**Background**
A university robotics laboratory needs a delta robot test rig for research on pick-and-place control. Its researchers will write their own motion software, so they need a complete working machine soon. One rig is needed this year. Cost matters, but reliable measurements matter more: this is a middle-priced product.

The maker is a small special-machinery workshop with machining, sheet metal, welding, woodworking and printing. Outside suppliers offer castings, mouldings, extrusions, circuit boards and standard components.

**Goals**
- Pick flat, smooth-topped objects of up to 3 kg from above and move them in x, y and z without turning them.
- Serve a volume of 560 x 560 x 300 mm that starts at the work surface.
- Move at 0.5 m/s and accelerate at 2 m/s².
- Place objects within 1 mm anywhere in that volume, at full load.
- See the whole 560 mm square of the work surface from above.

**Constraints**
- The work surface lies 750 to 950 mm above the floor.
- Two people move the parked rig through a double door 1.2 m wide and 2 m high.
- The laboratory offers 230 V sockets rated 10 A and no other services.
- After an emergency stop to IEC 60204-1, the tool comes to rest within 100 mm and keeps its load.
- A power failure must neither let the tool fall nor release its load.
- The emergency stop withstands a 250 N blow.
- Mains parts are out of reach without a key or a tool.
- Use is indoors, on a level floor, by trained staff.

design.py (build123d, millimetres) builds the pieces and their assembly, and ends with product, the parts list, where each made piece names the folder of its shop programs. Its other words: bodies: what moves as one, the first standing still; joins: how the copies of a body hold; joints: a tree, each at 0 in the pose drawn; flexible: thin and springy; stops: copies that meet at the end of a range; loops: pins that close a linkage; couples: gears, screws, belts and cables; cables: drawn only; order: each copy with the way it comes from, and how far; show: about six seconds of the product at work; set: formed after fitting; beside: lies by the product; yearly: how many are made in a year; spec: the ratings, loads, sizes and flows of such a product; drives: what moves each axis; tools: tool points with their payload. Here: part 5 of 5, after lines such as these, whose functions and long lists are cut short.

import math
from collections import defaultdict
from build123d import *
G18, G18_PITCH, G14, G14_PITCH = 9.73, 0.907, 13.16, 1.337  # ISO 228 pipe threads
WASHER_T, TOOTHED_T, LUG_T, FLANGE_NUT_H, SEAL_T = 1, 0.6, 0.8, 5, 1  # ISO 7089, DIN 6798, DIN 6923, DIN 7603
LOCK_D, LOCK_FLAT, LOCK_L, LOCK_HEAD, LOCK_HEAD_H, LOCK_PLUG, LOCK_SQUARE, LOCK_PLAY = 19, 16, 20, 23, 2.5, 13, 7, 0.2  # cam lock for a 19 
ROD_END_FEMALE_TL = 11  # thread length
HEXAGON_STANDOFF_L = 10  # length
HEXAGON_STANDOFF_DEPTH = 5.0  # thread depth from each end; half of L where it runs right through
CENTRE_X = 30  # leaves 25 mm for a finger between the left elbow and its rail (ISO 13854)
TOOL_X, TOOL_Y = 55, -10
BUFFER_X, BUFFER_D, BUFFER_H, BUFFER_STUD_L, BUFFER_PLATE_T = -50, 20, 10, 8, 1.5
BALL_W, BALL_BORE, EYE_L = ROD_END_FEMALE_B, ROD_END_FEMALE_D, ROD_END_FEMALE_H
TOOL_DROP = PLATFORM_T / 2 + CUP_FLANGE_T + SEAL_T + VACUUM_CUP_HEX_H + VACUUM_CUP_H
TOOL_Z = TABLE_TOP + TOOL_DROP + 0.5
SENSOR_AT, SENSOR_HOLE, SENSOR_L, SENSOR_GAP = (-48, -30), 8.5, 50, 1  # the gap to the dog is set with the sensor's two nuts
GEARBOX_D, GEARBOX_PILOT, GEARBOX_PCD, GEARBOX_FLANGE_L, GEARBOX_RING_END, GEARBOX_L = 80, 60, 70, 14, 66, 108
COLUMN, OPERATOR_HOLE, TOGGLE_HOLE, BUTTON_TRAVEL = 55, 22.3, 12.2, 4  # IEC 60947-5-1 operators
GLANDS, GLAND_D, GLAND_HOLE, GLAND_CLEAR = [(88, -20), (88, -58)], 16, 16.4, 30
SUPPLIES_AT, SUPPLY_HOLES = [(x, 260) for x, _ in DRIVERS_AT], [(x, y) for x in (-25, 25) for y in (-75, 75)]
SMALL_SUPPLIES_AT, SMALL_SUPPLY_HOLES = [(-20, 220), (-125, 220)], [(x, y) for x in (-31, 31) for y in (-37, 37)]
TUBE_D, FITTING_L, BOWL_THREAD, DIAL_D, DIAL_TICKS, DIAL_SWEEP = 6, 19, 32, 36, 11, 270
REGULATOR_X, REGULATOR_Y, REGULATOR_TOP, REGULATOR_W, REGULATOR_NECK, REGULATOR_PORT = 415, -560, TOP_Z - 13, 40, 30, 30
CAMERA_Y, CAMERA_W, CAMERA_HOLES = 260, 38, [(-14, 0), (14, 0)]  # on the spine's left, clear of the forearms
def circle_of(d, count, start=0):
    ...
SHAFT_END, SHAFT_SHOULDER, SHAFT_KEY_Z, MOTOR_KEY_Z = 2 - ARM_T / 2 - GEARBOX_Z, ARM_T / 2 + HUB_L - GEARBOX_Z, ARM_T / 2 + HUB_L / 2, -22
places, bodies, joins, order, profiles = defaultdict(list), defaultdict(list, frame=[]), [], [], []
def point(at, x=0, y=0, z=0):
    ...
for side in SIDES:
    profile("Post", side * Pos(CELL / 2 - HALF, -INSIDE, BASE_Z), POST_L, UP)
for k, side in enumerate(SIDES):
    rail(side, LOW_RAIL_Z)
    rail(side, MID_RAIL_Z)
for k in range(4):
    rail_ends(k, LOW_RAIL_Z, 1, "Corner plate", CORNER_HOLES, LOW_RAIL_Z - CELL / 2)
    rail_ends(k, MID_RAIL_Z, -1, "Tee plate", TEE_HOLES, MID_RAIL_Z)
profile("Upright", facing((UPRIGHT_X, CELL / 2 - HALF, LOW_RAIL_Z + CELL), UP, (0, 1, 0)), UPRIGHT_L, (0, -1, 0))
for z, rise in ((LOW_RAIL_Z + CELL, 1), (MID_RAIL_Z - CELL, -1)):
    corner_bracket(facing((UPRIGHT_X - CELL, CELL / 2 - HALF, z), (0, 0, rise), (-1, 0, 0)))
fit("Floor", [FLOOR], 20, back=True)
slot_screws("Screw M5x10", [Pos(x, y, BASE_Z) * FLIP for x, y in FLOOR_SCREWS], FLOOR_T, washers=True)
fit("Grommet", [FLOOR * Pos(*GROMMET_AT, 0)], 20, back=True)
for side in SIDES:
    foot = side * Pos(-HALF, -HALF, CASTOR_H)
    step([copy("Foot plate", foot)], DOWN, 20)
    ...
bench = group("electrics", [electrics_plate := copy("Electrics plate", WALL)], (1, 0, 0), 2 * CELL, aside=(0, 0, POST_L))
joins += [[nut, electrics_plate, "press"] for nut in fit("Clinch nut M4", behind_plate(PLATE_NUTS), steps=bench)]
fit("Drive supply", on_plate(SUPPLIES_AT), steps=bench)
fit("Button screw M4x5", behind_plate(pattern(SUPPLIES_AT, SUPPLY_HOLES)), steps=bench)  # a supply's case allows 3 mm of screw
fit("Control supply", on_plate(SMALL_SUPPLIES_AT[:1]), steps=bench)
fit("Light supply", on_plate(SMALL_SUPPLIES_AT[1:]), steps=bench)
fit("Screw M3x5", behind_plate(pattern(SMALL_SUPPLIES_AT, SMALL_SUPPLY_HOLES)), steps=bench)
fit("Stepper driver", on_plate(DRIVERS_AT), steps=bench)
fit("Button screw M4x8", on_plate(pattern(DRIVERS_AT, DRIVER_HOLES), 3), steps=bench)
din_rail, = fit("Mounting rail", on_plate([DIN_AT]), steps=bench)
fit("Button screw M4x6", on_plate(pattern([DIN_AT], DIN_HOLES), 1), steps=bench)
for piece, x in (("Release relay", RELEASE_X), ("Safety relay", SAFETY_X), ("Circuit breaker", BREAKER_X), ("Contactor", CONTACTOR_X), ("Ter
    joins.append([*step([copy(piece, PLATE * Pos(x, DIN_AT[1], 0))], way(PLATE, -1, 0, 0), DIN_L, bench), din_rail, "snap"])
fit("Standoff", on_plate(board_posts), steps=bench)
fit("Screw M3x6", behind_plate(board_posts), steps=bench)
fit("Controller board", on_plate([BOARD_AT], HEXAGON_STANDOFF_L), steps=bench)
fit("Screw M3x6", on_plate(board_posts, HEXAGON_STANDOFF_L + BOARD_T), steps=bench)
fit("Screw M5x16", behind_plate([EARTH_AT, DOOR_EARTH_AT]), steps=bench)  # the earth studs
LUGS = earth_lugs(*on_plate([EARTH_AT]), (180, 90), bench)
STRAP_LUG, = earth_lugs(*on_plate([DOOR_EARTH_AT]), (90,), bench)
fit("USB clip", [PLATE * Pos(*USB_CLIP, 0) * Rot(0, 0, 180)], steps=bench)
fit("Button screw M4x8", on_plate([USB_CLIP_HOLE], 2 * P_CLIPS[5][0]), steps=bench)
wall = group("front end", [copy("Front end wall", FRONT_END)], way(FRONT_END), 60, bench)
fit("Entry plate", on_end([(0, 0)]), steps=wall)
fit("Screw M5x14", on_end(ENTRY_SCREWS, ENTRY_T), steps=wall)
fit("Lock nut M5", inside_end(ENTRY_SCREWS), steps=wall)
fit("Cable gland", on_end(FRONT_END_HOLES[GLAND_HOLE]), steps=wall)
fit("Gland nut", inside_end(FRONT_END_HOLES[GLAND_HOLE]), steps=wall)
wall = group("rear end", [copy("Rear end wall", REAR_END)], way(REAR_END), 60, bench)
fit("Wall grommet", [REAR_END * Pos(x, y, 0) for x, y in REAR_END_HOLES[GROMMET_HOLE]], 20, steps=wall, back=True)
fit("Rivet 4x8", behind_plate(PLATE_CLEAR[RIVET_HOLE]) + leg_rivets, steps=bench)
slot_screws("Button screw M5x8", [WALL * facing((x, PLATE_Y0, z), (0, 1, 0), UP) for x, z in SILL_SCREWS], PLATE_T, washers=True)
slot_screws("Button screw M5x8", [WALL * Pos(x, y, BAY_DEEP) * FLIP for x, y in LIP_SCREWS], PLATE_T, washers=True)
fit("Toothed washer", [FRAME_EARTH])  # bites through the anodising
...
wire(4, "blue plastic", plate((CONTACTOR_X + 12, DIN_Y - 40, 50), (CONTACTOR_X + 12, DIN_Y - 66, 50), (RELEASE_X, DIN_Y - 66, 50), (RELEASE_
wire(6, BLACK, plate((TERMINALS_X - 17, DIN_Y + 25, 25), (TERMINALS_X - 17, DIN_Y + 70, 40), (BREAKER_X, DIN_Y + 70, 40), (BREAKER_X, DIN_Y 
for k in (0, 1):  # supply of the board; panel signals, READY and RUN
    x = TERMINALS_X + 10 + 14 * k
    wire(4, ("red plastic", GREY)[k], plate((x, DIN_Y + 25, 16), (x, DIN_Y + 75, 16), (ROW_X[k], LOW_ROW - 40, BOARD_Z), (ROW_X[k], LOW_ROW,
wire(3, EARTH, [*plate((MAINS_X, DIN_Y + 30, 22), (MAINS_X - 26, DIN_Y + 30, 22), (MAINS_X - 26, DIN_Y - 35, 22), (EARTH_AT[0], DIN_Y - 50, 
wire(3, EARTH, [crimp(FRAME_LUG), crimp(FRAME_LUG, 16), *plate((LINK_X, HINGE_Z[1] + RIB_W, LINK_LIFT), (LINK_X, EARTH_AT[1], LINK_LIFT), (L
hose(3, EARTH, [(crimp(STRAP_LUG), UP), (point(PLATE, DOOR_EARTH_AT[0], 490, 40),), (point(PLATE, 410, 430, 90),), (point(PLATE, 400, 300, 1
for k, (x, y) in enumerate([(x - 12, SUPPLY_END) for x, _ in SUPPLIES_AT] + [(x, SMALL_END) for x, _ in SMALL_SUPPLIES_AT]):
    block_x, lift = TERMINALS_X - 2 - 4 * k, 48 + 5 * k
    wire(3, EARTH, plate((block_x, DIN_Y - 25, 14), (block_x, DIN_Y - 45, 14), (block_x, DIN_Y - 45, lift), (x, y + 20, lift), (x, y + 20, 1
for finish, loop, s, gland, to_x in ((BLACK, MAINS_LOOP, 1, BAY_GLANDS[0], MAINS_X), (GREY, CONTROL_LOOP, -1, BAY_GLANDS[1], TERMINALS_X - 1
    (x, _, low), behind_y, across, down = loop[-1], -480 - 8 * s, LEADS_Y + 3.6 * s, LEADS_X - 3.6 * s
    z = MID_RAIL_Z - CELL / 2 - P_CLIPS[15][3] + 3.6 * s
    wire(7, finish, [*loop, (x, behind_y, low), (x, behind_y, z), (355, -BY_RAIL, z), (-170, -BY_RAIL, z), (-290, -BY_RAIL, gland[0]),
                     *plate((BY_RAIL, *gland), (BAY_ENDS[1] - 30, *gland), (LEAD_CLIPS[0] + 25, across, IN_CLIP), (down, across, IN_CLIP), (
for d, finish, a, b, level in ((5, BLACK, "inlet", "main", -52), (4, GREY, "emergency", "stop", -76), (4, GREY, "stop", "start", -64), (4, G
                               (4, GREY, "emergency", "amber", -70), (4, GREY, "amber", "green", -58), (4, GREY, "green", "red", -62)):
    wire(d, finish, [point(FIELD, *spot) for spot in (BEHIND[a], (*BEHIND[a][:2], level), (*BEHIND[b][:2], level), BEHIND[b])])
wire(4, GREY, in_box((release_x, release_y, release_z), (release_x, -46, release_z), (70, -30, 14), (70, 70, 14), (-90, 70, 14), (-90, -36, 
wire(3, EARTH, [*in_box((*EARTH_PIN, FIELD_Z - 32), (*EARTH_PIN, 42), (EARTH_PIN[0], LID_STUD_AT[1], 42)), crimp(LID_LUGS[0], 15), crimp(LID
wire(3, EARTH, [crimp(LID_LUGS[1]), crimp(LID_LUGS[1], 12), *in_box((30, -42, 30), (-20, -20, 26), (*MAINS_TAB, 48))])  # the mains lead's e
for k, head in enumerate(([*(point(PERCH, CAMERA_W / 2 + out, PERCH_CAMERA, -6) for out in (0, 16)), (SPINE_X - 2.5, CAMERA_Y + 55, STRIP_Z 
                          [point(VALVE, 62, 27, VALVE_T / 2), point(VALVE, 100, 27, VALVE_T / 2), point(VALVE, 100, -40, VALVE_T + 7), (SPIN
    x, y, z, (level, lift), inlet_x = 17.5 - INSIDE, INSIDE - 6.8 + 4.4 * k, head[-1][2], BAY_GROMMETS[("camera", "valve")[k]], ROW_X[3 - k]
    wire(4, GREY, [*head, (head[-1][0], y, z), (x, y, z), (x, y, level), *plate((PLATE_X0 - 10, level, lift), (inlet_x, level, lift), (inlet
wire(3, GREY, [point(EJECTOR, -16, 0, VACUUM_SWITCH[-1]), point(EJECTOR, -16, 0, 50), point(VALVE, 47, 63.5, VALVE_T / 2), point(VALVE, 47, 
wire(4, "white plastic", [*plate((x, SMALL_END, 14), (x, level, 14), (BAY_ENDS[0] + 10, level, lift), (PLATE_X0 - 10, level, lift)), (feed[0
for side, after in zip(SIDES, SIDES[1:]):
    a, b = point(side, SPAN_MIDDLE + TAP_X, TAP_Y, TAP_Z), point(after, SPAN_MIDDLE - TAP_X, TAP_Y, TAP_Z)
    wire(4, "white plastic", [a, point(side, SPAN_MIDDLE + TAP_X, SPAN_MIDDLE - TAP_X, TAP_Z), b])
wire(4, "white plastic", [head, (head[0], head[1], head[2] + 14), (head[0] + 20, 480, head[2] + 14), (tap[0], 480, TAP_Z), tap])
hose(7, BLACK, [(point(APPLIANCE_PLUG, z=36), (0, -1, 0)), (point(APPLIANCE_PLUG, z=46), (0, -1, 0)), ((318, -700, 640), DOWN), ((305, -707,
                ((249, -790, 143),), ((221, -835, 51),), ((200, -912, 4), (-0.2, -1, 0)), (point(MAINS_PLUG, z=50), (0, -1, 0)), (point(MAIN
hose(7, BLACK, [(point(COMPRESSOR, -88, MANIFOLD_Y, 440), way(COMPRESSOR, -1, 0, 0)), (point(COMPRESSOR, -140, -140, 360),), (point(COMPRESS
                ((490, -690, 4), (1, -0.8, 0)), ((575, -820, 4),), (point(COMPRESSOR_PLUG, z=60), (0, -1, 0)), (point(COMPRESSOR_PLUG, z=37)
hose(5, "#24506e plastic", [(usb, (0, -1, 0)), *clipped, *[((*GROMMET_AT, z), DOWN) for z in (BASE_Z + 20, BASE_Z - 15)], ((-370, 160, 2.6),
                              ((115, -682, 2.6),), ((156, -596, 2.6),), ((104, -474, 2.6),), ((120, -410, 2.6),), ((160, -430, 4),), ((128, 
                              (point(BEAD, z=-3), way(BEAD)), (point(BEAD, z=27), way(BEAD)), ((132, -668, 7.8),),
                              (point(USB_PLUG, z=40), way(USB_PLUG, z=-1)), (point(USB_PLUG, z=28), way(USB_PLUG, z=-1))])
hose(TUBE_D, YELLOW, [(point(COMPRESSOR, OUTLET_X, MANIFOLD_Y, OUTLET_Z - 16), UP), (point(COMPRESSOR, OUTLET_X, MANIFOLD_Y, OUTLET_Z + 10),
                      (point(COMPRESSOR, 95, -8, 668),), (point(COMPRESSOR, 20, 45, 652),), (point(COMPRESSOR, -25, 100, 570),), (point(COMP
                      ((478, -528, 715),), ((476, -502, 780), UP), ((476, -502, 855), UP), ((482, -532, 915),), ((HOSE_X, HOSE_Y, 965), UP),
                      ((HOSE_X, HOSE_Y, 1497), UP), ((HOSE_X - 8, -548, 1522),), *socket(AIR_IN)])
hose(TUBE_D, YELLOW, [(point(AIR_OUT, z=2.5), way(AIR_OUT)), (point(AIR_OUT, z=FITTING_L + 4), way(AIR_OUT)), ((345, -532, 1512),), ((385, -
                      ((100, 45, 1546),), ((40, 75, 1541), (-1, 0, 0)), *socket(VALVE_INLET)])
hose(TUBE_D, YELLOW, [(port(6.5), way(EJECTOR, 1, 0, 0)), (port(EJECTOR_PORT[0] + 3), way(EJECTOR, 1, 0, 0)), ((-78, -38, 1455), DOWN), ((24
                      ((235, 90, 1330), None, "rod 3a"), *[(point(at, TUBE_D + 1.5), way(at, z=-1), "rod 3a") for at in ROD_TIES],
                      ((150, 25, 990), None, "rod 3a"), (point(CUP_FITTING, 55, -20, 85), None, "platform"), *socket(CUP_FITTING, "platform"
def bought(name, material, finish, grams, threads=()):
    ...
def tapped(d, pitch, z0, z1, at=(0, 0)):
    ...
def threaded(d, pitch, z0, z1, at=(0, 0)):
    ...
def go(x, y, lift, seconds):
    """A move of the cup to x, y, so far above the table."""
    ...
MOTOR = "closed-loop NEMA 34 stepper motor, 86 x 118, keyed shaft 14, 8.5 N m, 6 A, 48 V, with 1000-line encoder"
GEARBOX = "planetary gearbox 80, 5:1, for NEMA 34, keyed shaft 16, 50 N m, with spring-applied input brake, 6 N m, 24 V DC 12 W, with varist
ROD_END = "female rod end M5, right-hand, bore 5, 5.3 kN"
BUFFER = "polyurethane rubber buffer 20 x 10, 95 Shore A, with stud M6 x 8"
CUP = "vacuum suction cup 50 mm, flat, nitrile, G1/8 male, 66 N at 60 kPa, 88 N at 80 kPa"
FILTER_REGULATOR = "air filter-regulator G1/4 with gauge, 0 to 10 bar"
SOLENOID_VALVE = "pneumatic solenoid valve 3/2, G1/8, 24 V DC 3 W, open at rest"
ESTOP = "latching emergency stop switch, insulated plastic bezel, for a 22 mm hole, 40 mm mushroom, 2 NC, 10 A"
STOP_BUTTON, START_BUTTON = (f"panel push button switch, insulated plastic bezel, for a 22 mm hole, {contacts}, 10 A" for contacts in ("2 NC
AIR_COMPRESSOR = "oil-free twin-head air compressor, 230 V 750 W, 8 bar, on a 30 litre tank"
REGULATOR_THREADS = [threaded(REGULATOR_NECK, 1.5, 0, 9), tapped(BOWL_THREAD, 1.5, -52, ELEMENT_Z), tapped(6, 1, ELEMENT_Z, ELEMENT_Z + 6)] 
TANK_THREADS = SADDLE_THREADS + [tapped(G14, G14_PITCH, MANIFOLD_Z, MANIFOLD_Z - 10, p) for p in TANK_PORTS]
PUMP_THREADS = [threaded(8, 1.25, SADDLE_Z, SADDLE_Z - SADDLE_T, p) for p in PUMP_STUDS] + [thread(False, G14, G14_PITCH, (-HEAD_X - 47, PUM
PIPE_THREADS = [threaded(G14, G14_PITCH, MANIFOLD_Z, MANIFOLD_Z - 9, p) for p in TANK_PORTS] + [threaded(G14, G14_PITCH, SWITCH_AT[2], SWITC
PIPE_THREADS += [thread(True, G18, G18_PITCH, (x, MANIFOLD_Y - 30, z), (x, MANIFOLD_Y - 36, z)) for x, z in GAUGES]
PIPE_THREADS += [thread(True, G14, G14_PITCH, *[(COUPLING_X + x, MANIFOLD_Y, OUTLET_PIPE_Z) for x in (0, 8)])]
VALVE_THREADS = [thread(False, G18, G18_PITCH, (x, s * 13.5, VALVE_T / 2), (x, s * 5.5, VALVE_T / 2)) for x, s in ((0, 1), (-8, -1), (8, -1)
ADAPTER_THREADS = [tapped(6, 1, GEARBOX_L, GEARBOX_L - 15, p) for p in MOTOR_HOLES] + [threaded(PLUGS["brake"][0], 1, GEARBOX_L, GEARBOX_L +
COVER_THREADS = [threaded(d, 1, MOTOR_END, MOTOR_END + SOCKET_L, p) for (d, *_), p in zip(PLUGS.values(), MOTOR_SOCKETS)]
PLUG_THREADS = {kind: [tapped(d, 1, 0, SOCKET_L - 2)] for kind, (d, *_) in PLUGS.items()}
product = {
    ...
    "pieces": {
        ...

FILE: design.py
        "Lock barrel nut": bought("panel nut M19 x 1", "zinc steel", "zinc steel", 3.2, [tapped(LOCK_D, 1, 0, 3)]),
        "Grommet": bought("split rubber grommet for a 14 mm hole, 4 mm panel, bore 5", "rubber", "black rubber", 1.2),
        "Wall grommet": bought("split rubber grommet for a 14 mm hole, 1.5 mm panel, bore 5, V0", "rubber", "black rubber", 1),
        "Entry plate": bought("membrane cable entry plate with twelve grommets, for a 36 x 112 cut-out, PA6 V0", "pa6", "grey plastic", 45),
        "Stop buffer": bought(BUFFER, "rubber", "black rubber", 3.2),
        "Buffer stud": bought(BUFFER, "zinc steel", "zinc steel", 5.4, [threaded(6, 1, 0, -BUFFER_STUD_L)]),
        "Gearbox flange": bought(GEARBOX, "aluminium", "aluminium", 210, [tapped(6, 1, 0, 12, p) for p in circle_of(GEARBOX_PCD, 4, 45)]),
        "Gearbox ring gear": bought(GEARBOX, "alloy steel", "black paint", 1000),
        "Gearbox adapter": bought(GEARBOX, "aluminium", "#d8c8b0 anodised aluminium", 450, ADAPTER_THREADS),
        "Planet carrier": bought(GEARBOX, "alloy steel", "ground steel", 320, [tapped(6, 1, SHAFT_END, SHAFT_END + 16)]),
        "Planet gear": bought(GEARBOX, "alloy steel", "ground steel", 43),
        "Sun gear": bought(GEARBOX, "alloy steel", "ground steel", 165),
        "Output bearing outer ring": bought(GEARBOX, "bearing steel", "ground steel", 45),
        "Output bearing inner ring": bought(GEARBOX, "bearing steel", "ground steel", 24),
        "Input bearing outer ring": bought(GEARBOX, "bearing steel", "ground steel", 52),
        "Input bearing inner ring": bought(GEARBOX, "bearing steel", "ground steel", 28),
        "Brake magnet": bought(GEARBOX, "steel", "zinc steel", 430),
        "Brake plate": bought(GEARBOX, "steel", "ground steel", 75),
        "Brake disc": bought(GEARBOX, "friction lining", "dark grey plastic", 20),
        "Motor front cap": bought(MOTOR, "die-cast aluminium", "black paint", 170),
        "Motor stator": bought(MOTOR, "laminated steel", "black paint", 1900),
        "Motor winding": bought(MOTOR, "copper", "copper", 450),
        "Motor rear cap": bought(MOTOR, "die-cast aluminium", "black paint", 240),
        "Encoder cover": bought(MOTOR, "die-cast aluminium", "black paint", 110, COVER_THREADS),
        "Motor encoder": bought(MOTOR, "pbt", "green plastic", 30),
        "Motor rotor": bought(MOTOR, "laminated steel", "ground steel", 1100),
        "Motor bearing outer ring": bought(MOTOR, "bearing steel", "ground steel", 43),
        "Motor bearing inner ring": bought(MOTOR, "bearing steel", "ground steel", 22),
        "Motor plug": bought("circular plug GX20, 4 poles, keyed, 10 A", "zinc", "black plastic", 30, PLUG_THREADS["motor"]),
        "Encoder plug": bought("circular plug GX16, 6 poles, keyed, 5 A", "zinc", "black plastic", 18, PLUG_THREADS["encoder"]),
        "Brake plug": bought("circular plug GX12, 2 poles, keyed, 5 A", "zinc", "black plastic", 10, PLUG_THREADS["brake"]),
        "Key": bought("parallel key DIN6885 A 5 x 5 x 20, steel C45", "steel C45", "bright steel", 3.71),
        "Home sensor": bought("inductive proximity sensor M8 x 50, 2 mm range, NPN, 24 V DC", "brass", "nickel", 16, [threaded(8, 1, 0, SENSOR_L)]),
        "Sensor nut": {"bought": "ISO4035 M8x1"},
        "Rod end": bought(ROD_END, "zinc steel", "zinc steel", 12.2, [tapped(5, 0.8, -EYE_L, ROD_END_FEMALE_TL - EYE_L)]),
        "Rod end ball": bought(ROD_END, "bearing steel", "chrome", 3.8),
        "Cup stem": bought(CUP, "brass", "nickel", 12.3, [threaded(G18, G18_PITCH, 0, 7.5)]),
        "Suction cup": bought(CUP, "nitrile rubber", "black rubber", 7.91) | {"flexible": True},
        "Sealing ring": bought("flat sealing ring DIN 7603 10 x 13.5 x 1, aluminium, for G1/8", "aluminium", "aluminium", 0.17),
        "Small fitting": bought("push-in pneumatic fitting G1/8, 6 mm tube, straight, 10 bar, with captive O-ring", "brass", "nickel", 14, [threaded(G18, G18_PITCH, 0, -6)]),
        "Large fitting": bought("push-in pneumatic fitting G1/4, 6 mm tube, straight, 10 bar, with captive O-ring", "brass", "nickel", 20, [threaded(G14, G14_PITCH, 0, -6)]),
        "Regulator": bought(FILTER_REGULATOR, "zinc", "black plastic", 230, REGULATOR_THREADS),
        "Regulator nut": bought("panel nut M30 x 1.5", "brass", "#b9772e plastic", 15, [tapped(REGULATOR_NECK, 1.5, 0, 6)]),
        "Filter bowl": bought(FILTER_REGULATOR, "pc", "clear", 22, [threaded(BOWL_THREAD, 1.5, 0, 7)]),
        "Filter element": bought(FILTER_REGULATOR, "sintered bronze", "bronze", 20, [threaded(6, 1, 0, 5)]),
        "Regulator dial": bought(FILTER_REGULATOR, "aluminium", "#4a4c54 paint", 5),
        "Valve body": bought(SOLENOID_VALVE, "aluminium", "aluminium", 50, VALVE_THREADS),
        "Valve coil": bought(SOLENOID_VALVE, "pa6 over copper", "dark grey plastic", 60),
        "Silencer": bought("sintered exhaust silencer G1/8, flat", "sintered bronze", "brass", 6, [threaded(G18, G18_PITCH, 0, -6)]),
        "Vacuum ejector": bought("vacuum ejector G1/8 with captive O-ring, silencer and 24 V NPN vacuum switch, swivelling 6 mm push-in port, 80 kPa at 5 bar", "aluminium", "aluminium", 45, [threaded(G18, G18_PITCH, 0, -6)]),
        "Camera": bought("vision camera module 38 x 38, wide-angle lens 90 x 70 degrees (90 in line with its screws), 5 V 0.15 A, I2C", "abs", "black plastic", 25, [tapped(3, 0.5, 0, -6, p) for p in CAMERA_HOLES]),
        "LED strip": bought("LED strip 12 V 8.6 W, white, 900 mm, self-adhesive", "pvc", "white plastic", 50),
        "Post LED strip": bought("LED strip 12 V 6.1 W, white, 640 mm, self-adhesive", "pvc", "white plastic", 36),
        "Strip tie": bought("white nylon cable tie, 3.6 wide, drawn tight and cut off", "pa66", "white plastic", 0.9),
        "Rail loom tie": bought("white nylon cable tie, 3.6 wide, drawn tight and cut off", "pa66", "white plastic", 0.9),
        "Post loom tie": bought("white nylon cable tie, 3.6 wide, drawn tight and cut off", "pa66", "white plastic", 0.9),
        "Rear rail tie": bought("white nylon cable tie, 3.6 wide, drawn tight and cut off", "pa66", "white plastic", 0.9),
        "Rear post tie": bought("white nylon cable tie, 3.6 wide, drawn tight and cut off", "pa66", "white plastic", 0.9),
        "Hose tie": bought("white nylon cable tie, 3.6 wide, drawn tight and cut off", "pa66", "white plastic", 0.9),
        "Motor tie": bought("long black nylon cable tie, 3.6 wide, drawn tight and cut off", "pa66", "black plastic", 1.7),
        "Rod tie": bought("short white nylon cable tie, 3.6 wide, drawn tight and cut off", "pa66", "white plastic", 0.4),
        "Lead clip": bought("nylon P-clip 15 mm, 12 wide, M5, black", "pa6", "black plastic", 1.57),
        "USB clip": bought("nylon P-clip 5 mm, 10 wide, M4, black", "pa6", "black plastic", 0.6),
        "Hose clip": bought("nylon P-clip 6 mm, 12 wide, M5, black", "pa6", "black plastic", 0.8),
        "Stop legend": bought("emergency stop legend disc 22 mm, yellow", "pvc", "#d9b81c plastic", 3),
        "Emergency stop bezel": bought(ESTOP, "pa66", "#c8cacc plastic", 8, [threaded(22, 1.5, -1, -14)]),
        "Emergency stop cap": bought(ESTOP, "pa6", "#c4161c plastic", 14),
        "Emergency stop contacts": bought(ESTOP, "pa6", "grey plastic", 28, [tapped(22, 1.5, 0, -14)]),
        "Stop button bezel": bought(STOP_BUTTON, "pa66", "#c8cacc plastic", 8, [threaded(22, 1.5, -1, -14)]),
        "Stop button cap": bought(STOP_BUTTON, "pa6", "#8c1620 plastic", 3),
        "Stop button contacts": bought(STOP_BUTTON, "pa6", "grey plastic", 28, [tapped(22, 1.5, 0, -14)]),
        "Start button bezel": bought(START_BUTTON, "pa66", "#c8cacc plastic", 8, [threaded(22, 1.5, -1, -14)]),
        "Start button cap": bought(START_BUTTON, "pa6", "#1c7040 plastic", 3),
        "Start button contacts": bought(START_BUTTON, "pa6", "grey plastic", 28, [tapped(22, 1.5, 0, -14)]),
        "Release button bezel": bought(START_BUTTON, "pa66", "#c8cacc plastic", 8, [threaded(22, 1.5, -1, -14)]),
        "Release button cap": bought(START_BUTTON, "pa6", "blue plastic", 3),
        "Release button contacts": bought(START_BUTTON, "pa6", "grey plastic", 28, [tapped(22, 1.5, 0, -14)]),
        "Red lamp body": bought("red LED indicator lamp for a 22 mm hole, 24 V 20 mA", "pa6", "black plastic", 14, [threaded(22, 1.5, 0, -27)]),
        "Red lamp lens": bought("red LED indicator lamp for a 22 mm hole, 24 V 20 mA", "pc", "#f01420 plastic", 4),
        "Green lamp body": bought("green LED indicator lamp for a 22 mm hole, 24 V 20 mA", "pa6", "black plastic", 14, [threaded(22, 1.5, 0, -27)]),
        "Green lamp lens": bought("green LED indicator lamp for a 22 mm hole, 24 V 20 mA", "pc", "#0c7a3c plastic", 4),
        "Amber lamp body": bought("amber LED indicator lamp for a 22 mm hole, 24 V 20 mA", "pa6", "black plastic", 14, [threaded(22, 1.5, 0, -27)]),
        "Amber lamp lens": bought("amber LED indicator lamp for a 22 mm hole, 24 V 20 mA", "pc", "#d88420 plastic", 4),
        "Lamp nut": bought("fixing ring M22 x 1.5", "pa6", "black plastic", 2, [tapped(22, 1.5, 0, 5)]),
        "Cycle switch": bought("all-insulated toggle switch M12, on-off, SPST, 10 A 250 V", "pa66", "black plastic", 24, [threaded(12, 1, 0.5, 11)]),
        "Switch nut": bought("panel nut M12 x 1, nylon", "pa66", "black plastic", 0.2, [tapped(12, 1, 0, 2.5)]),
        "Main switch": bought("rocker switch 46 x 26, snap-in, 2-pole, 16 A 250 V", "pa66", "black plastic", 20),
        "Mains inlet": bought("fused mains inlet socket IEC 60320 C14, screw flange, 250 V 10 A", "pa6", "black plastic", 18),
        "Appliance plug": bought("IEC connector C13, 10 A, moulded on its cord", "pvc", "black plastic", 35),
        "Mains plug": bought("European mains plug CEE 7/7, 16 A, moulded on its cord", "pvc", "black plastic", 50),
        "USB plug": bought("USB plug, USB-A, moulded on its cable", "pvc", "#24506e plastic", 7),
        "Ferrite bead": bought("ferrite bead 12 x 24, moulded on its cable", "ferrite", "#24506e plastic", 9),
        "Cable gland": bought("polyamide dome cable gland, M16 x 1.5 x 10, for 5 to 8 mm cable", "pa6", "grey plastic", 7, [threaded(GLAND_D, 1.5, 0, -10)]),
        "Gland nut": bought("gland locknut M16 x 1.5, nylon", "pa6", "grey plastic", 1.5, [tapped(GLAND_D, 1.5, 0, 5)]),
        "Stepper driver": bought("closed-loop stepper driver for NEMA 34, 30 to 100 V DC, 8 A peak, with alarm contact and 24 V 1 A brake relay contact", "aluminium", "black paint", 580),
        "Drive supply": bought("caged switch-mode power supply with terminal cover, 230 V to 48 V 7.3 A, 350 W", "aluminium", "aluminium", 760, [tapped(4, 0.7, 0, 4, p) for p in SUPPLY_HOLES]),
        "Control supply": bought("caged switch-mode power supply with terminal cover, 230 V to 24 V 3.2 A, 75 W", "aluminium", "aluminium", 300, [tapped(3, 0.5, 0, 4, p) for p in SMALL_SUPPLY_HOLES]),
        "Light supply": bought("caged switch-mode power supply with terminal cover, 230 V to 12 V 4.2 A, 50 W", "aluminium", "aluminium", 230, [tapped(3, 0.5, 0, 4, p) for p in SMALL_SUPPLY_HOLES]),
        "Mounting rail": bought("DIN rail 35 x 7.5, 250 mm", "zinc steel", "zinc steel", 92),
        "Circuit breaker": bought("miniature circuit breaker D10 with 30 mA residual current trip, 2-pole, 230 V 10 A, clip for DIN rail", "pa66", "white plastic", 210),
        "Contactor": bought("contactor 12 A, 3 poles and 2 NC, coil 24 V DC with suppressor, clip for DIN rail", "pa66", "dark grey plastic", 480),
        "Safety relay": bought("two-channel safety relay 24 V DC 4 W, 2 instant and 2 off-delayed NO contacts, 6 A, set to 0.5 s, clip for DIN rail", "pc", "yellow plastic", 235),
        "Release relay": bought("plug-in relay, 4 changeover contacts 6 A, coil 24 V DC with diode, on its socket, clip for DIN rail", "pa66", "grey plastic", 100),
        "Terminal blocks": bought("twelve double-deck terminal blocks 2.5 mm2, 24 A, three of them for earth, with end clamps, clip for DIN rail", "pa66", "grey plastic", 110),
        "Earth terminal": bought("tinned copper earth lug, ring M5, for 2.5 mm2", "copper", "tinned", 1.2),
        "Earth stud": {"bought": "STUD M5x16"},
        "Standoff": bought("hexagon standoff M3 x 10, female-female, 5.5 across flats, brass", "brass", "brass", 1.76, [tapped(3, 0.5, z, HEXAGON_STANDOFF_DEPTH) for z in (0, HEXAGON_STANDOFF_L)]),
        "Compressor tank": bought(AIR_COMPRESSOR, "steel", "#7fa6d2 paint", 12000, TANK_THREADS),
        "Compressor pump": bought(AIR_COMPRESSOR, "die-cast aluminium", "#a3a196 paint", 10500, PUMP_THREADS),
        "Compressor pipework": bought(AIR_COMPRESSOR, "brass", "brass", 1000, PIPE_THREADS),
        "Compressor link": bought(AIR_COMPRESSOR, "aluminium", "chrome", 20),
        "Compressor fan guard": bought(AIR_COMPRESSOR, "pp", "black plastic", 60),
        "Compressor intake": bought(AIR_COMPRESSOR, "pp", "black plastic", 70, [threaded(G14, G14_PITCH, 0, -7)]),
        "Compressor handle": bought(AIR_COMPRESSOR, "steel", "black paint", 700),
        "Compressor switch": bought(AIR_COMPRESSOR, "pa6", "#22252c plastic", 350, [tapped(G14, G14_PITCH, 0, 8)]),
        "Compressor coupling": bought(AIR_COMPRESSOR, "steel", "chrome", 70, [tapped(G14, G14_PITCH, 0, 9)]),
        "Compressor knob": bought(AIR_COMPRESSOR, "pa6", "dark grey plastic", 30),
        "Compressor lever": bought(AIR_COMPRESSOR, "aluminium", "red paint", 8),
        "Compressor gauge": bought(AIR_COMPRESSOR, "steel", "black paint", 60, [tapped(G18, G18_PITCH, 0, 8)]),
        "Compressor dial": bought(AIR_COMPRESSOR, "aluminium", "white paint", 5),
        "Screw M3x5": {"bought": "ISO4762 M3x5"},
        "Screw M3x6": {"bought": "ISO4762 M3x6"},
        "Screw M3x8": {"bought": "ISO4762 M3x8"},
        "Screw M3x10": {"bought": "ISO4762 M3x10"},
        "Screw M3x12": {"bought": "ISO4762 M3x12"},
        "Screw M3x25": {"bought": "ISO4762 M3x25"},
        "Screw M4x16": {"bought": "ISO4762 M4x16", "finish": "blackened steel"},
        "Screw M5x6": {"bought": "ISO4762 M5x6", "finish": "blackened steel"},
        "Screw M5x8": {"bought": "ISO4762 M5x8", "finish": "blackened steel"},
        "Screw M5x10": {"bought": "ISO4762 M5x10", "finish": "blackened steel"},
        "Screw M5x12": {"bought": "ISO4762 M5x12", "finish": "blackened steel"},
        "Screw M5x14": {"bought": "ISO4762 M5x14", "finish": "blackened steel"},
        "Screw M5x16": {"bought": "ISO4762 M5x16", "finish": "blackened steel"},
        "Screw M5x20": {"bought": "ISO4762 M5x20", "finish": "blackened steel"},
        "Screw M6x8": {"bought": "ISO4762 M6x8", "finish": "blackened steel"},
        "Screw M6x14": {"bought": "ISO4762 M6x14", "finish": "blackened steel"},
        "Screw M6x16": {"bought": "ISO4762 M6x16", "finish": "blackened steel"},
        "Screw M6x20": {"bought": "ISO4762 M6x20", "finish": "blackened steel"},
        "Button screw M4x5": {"bought": "ISO7380 M4x5"},
        "Button screw M4x6": {"bought": "ISO7380 M4x6"},
        "Button screw M4x8": {"bought": "ISO7380 M4x8"},
        "Button screw M5x8": {"bought": "ISO7380 M5x8", "finish": "blackened steel"},
        "White panel screw": {"bought": "ISO7380 M5x8", "finish": "#ececf2 paint"},
        "Table screw": {"bought": "TAPPING 4.2x13"},
        "Lid screw": {"bought": "TAPPING 4.2x19"},
        "Set screw M5x6": {"bought": "ISO4026 M5x6"},
        "Set screw M5x20": {"bought": "ISO4026 M5x20"},
        "Rivet 4x8": bought("blind rivet 4 x 8, dome, aluminium, grip 3 to 5", "aluminium", "aluminium", 0.7) | {"set": True},
        "Rivet 4x12": bought("blind rivet 4 x 12, dome, aluminium, grip 6.5 to 8.5", "aluminium", "aluminium", 0.9) | {"set": True},
        "Lock nut M5": {"bought": "ISO7040 M5"},
        "Flange nut M5": bought("serrated flange nut M5, class 8, zinc plated, DIN 6923", "steel, class 8", "zinc steel", 2.1, [tapped(5, 0.8, 0, FLANGE_NUT_H)]),
        "Clinch nut M4": {"bought": "CLINCH M4"},
        "Washer M5": {"bought": "ISO7089 M5"},
        "Toothed washer": bought("serrated lock washer DIN 6798 A, M5", "spring steel", "zinc steel", 0.25),
        "Jam nut": {"bought": "ISO4035 M5"},
        "Nut M3": {"bought": "ISO4032 M3"},
        "Dowel": {"bought": "ISO2338 5x12"},
    },

    "bodies": dict(bodies),
    "joins": joins,
    "joints": joints,
    "stops": stops,
    "loops": loops,
    "couples": couples,
    "drives": drives,
    "tools": [{"on": "Cup stem-1", "at": [TOOL_X, TOOL_Y, TOOL_Z - TOOL_DROP], "payload_kg": 3}],
    "cables": cables,
    "order": order,
    "beside": ["Compressor tank-1"] + loose,  # the compressor is a machine of its own that stands on the floor, tied to the rig by its tube only
    "show": [{"move": {"start button": BUTTON_TRAVEL}, "seconds": 0.15}, {"move": {"start button": 0}, "light": True, "seconds": 0.15},
             go(TOOL_X, TOOL_Y, 90, 0.55), go(-190, -130, 90, 0.9), go(-190, -130, 5, 0.5), go(-190, -130, 90, 0.5), go(CENTRE_X, 0, 300, 1.05),
             go(230, 80, 90, 0.95), go(230, 80, 5, 0.5), go(TOOL_X, TOOL_Y, 90, 0.8), go(TOOL_X, TOOL_Y, 0, 0.55)],
    "spec": {"grams": 105000, "volts": 230, "watts": 1175, "loads": [{"on": "Cup stem-1", "newtons": 36, "way": [0, 0, -1]}, {"on": "Emergency stop bezel-1", "newtons": 250, "way": [0, 1, 0]}], "flows": [
        {"of": "air", "bar": 6, "in": point(AIR_IN, z=FITTING_L - 2), "out": point(AIR_OUT, z=FITTING_L - 2), "bore": 4},
        {"of": "air", "bar": 0.8, "in": point(stem, z=-8), "out": point(CUP_FITTING, z=FITTING_L - 2), "bore": 3.5}]},
}
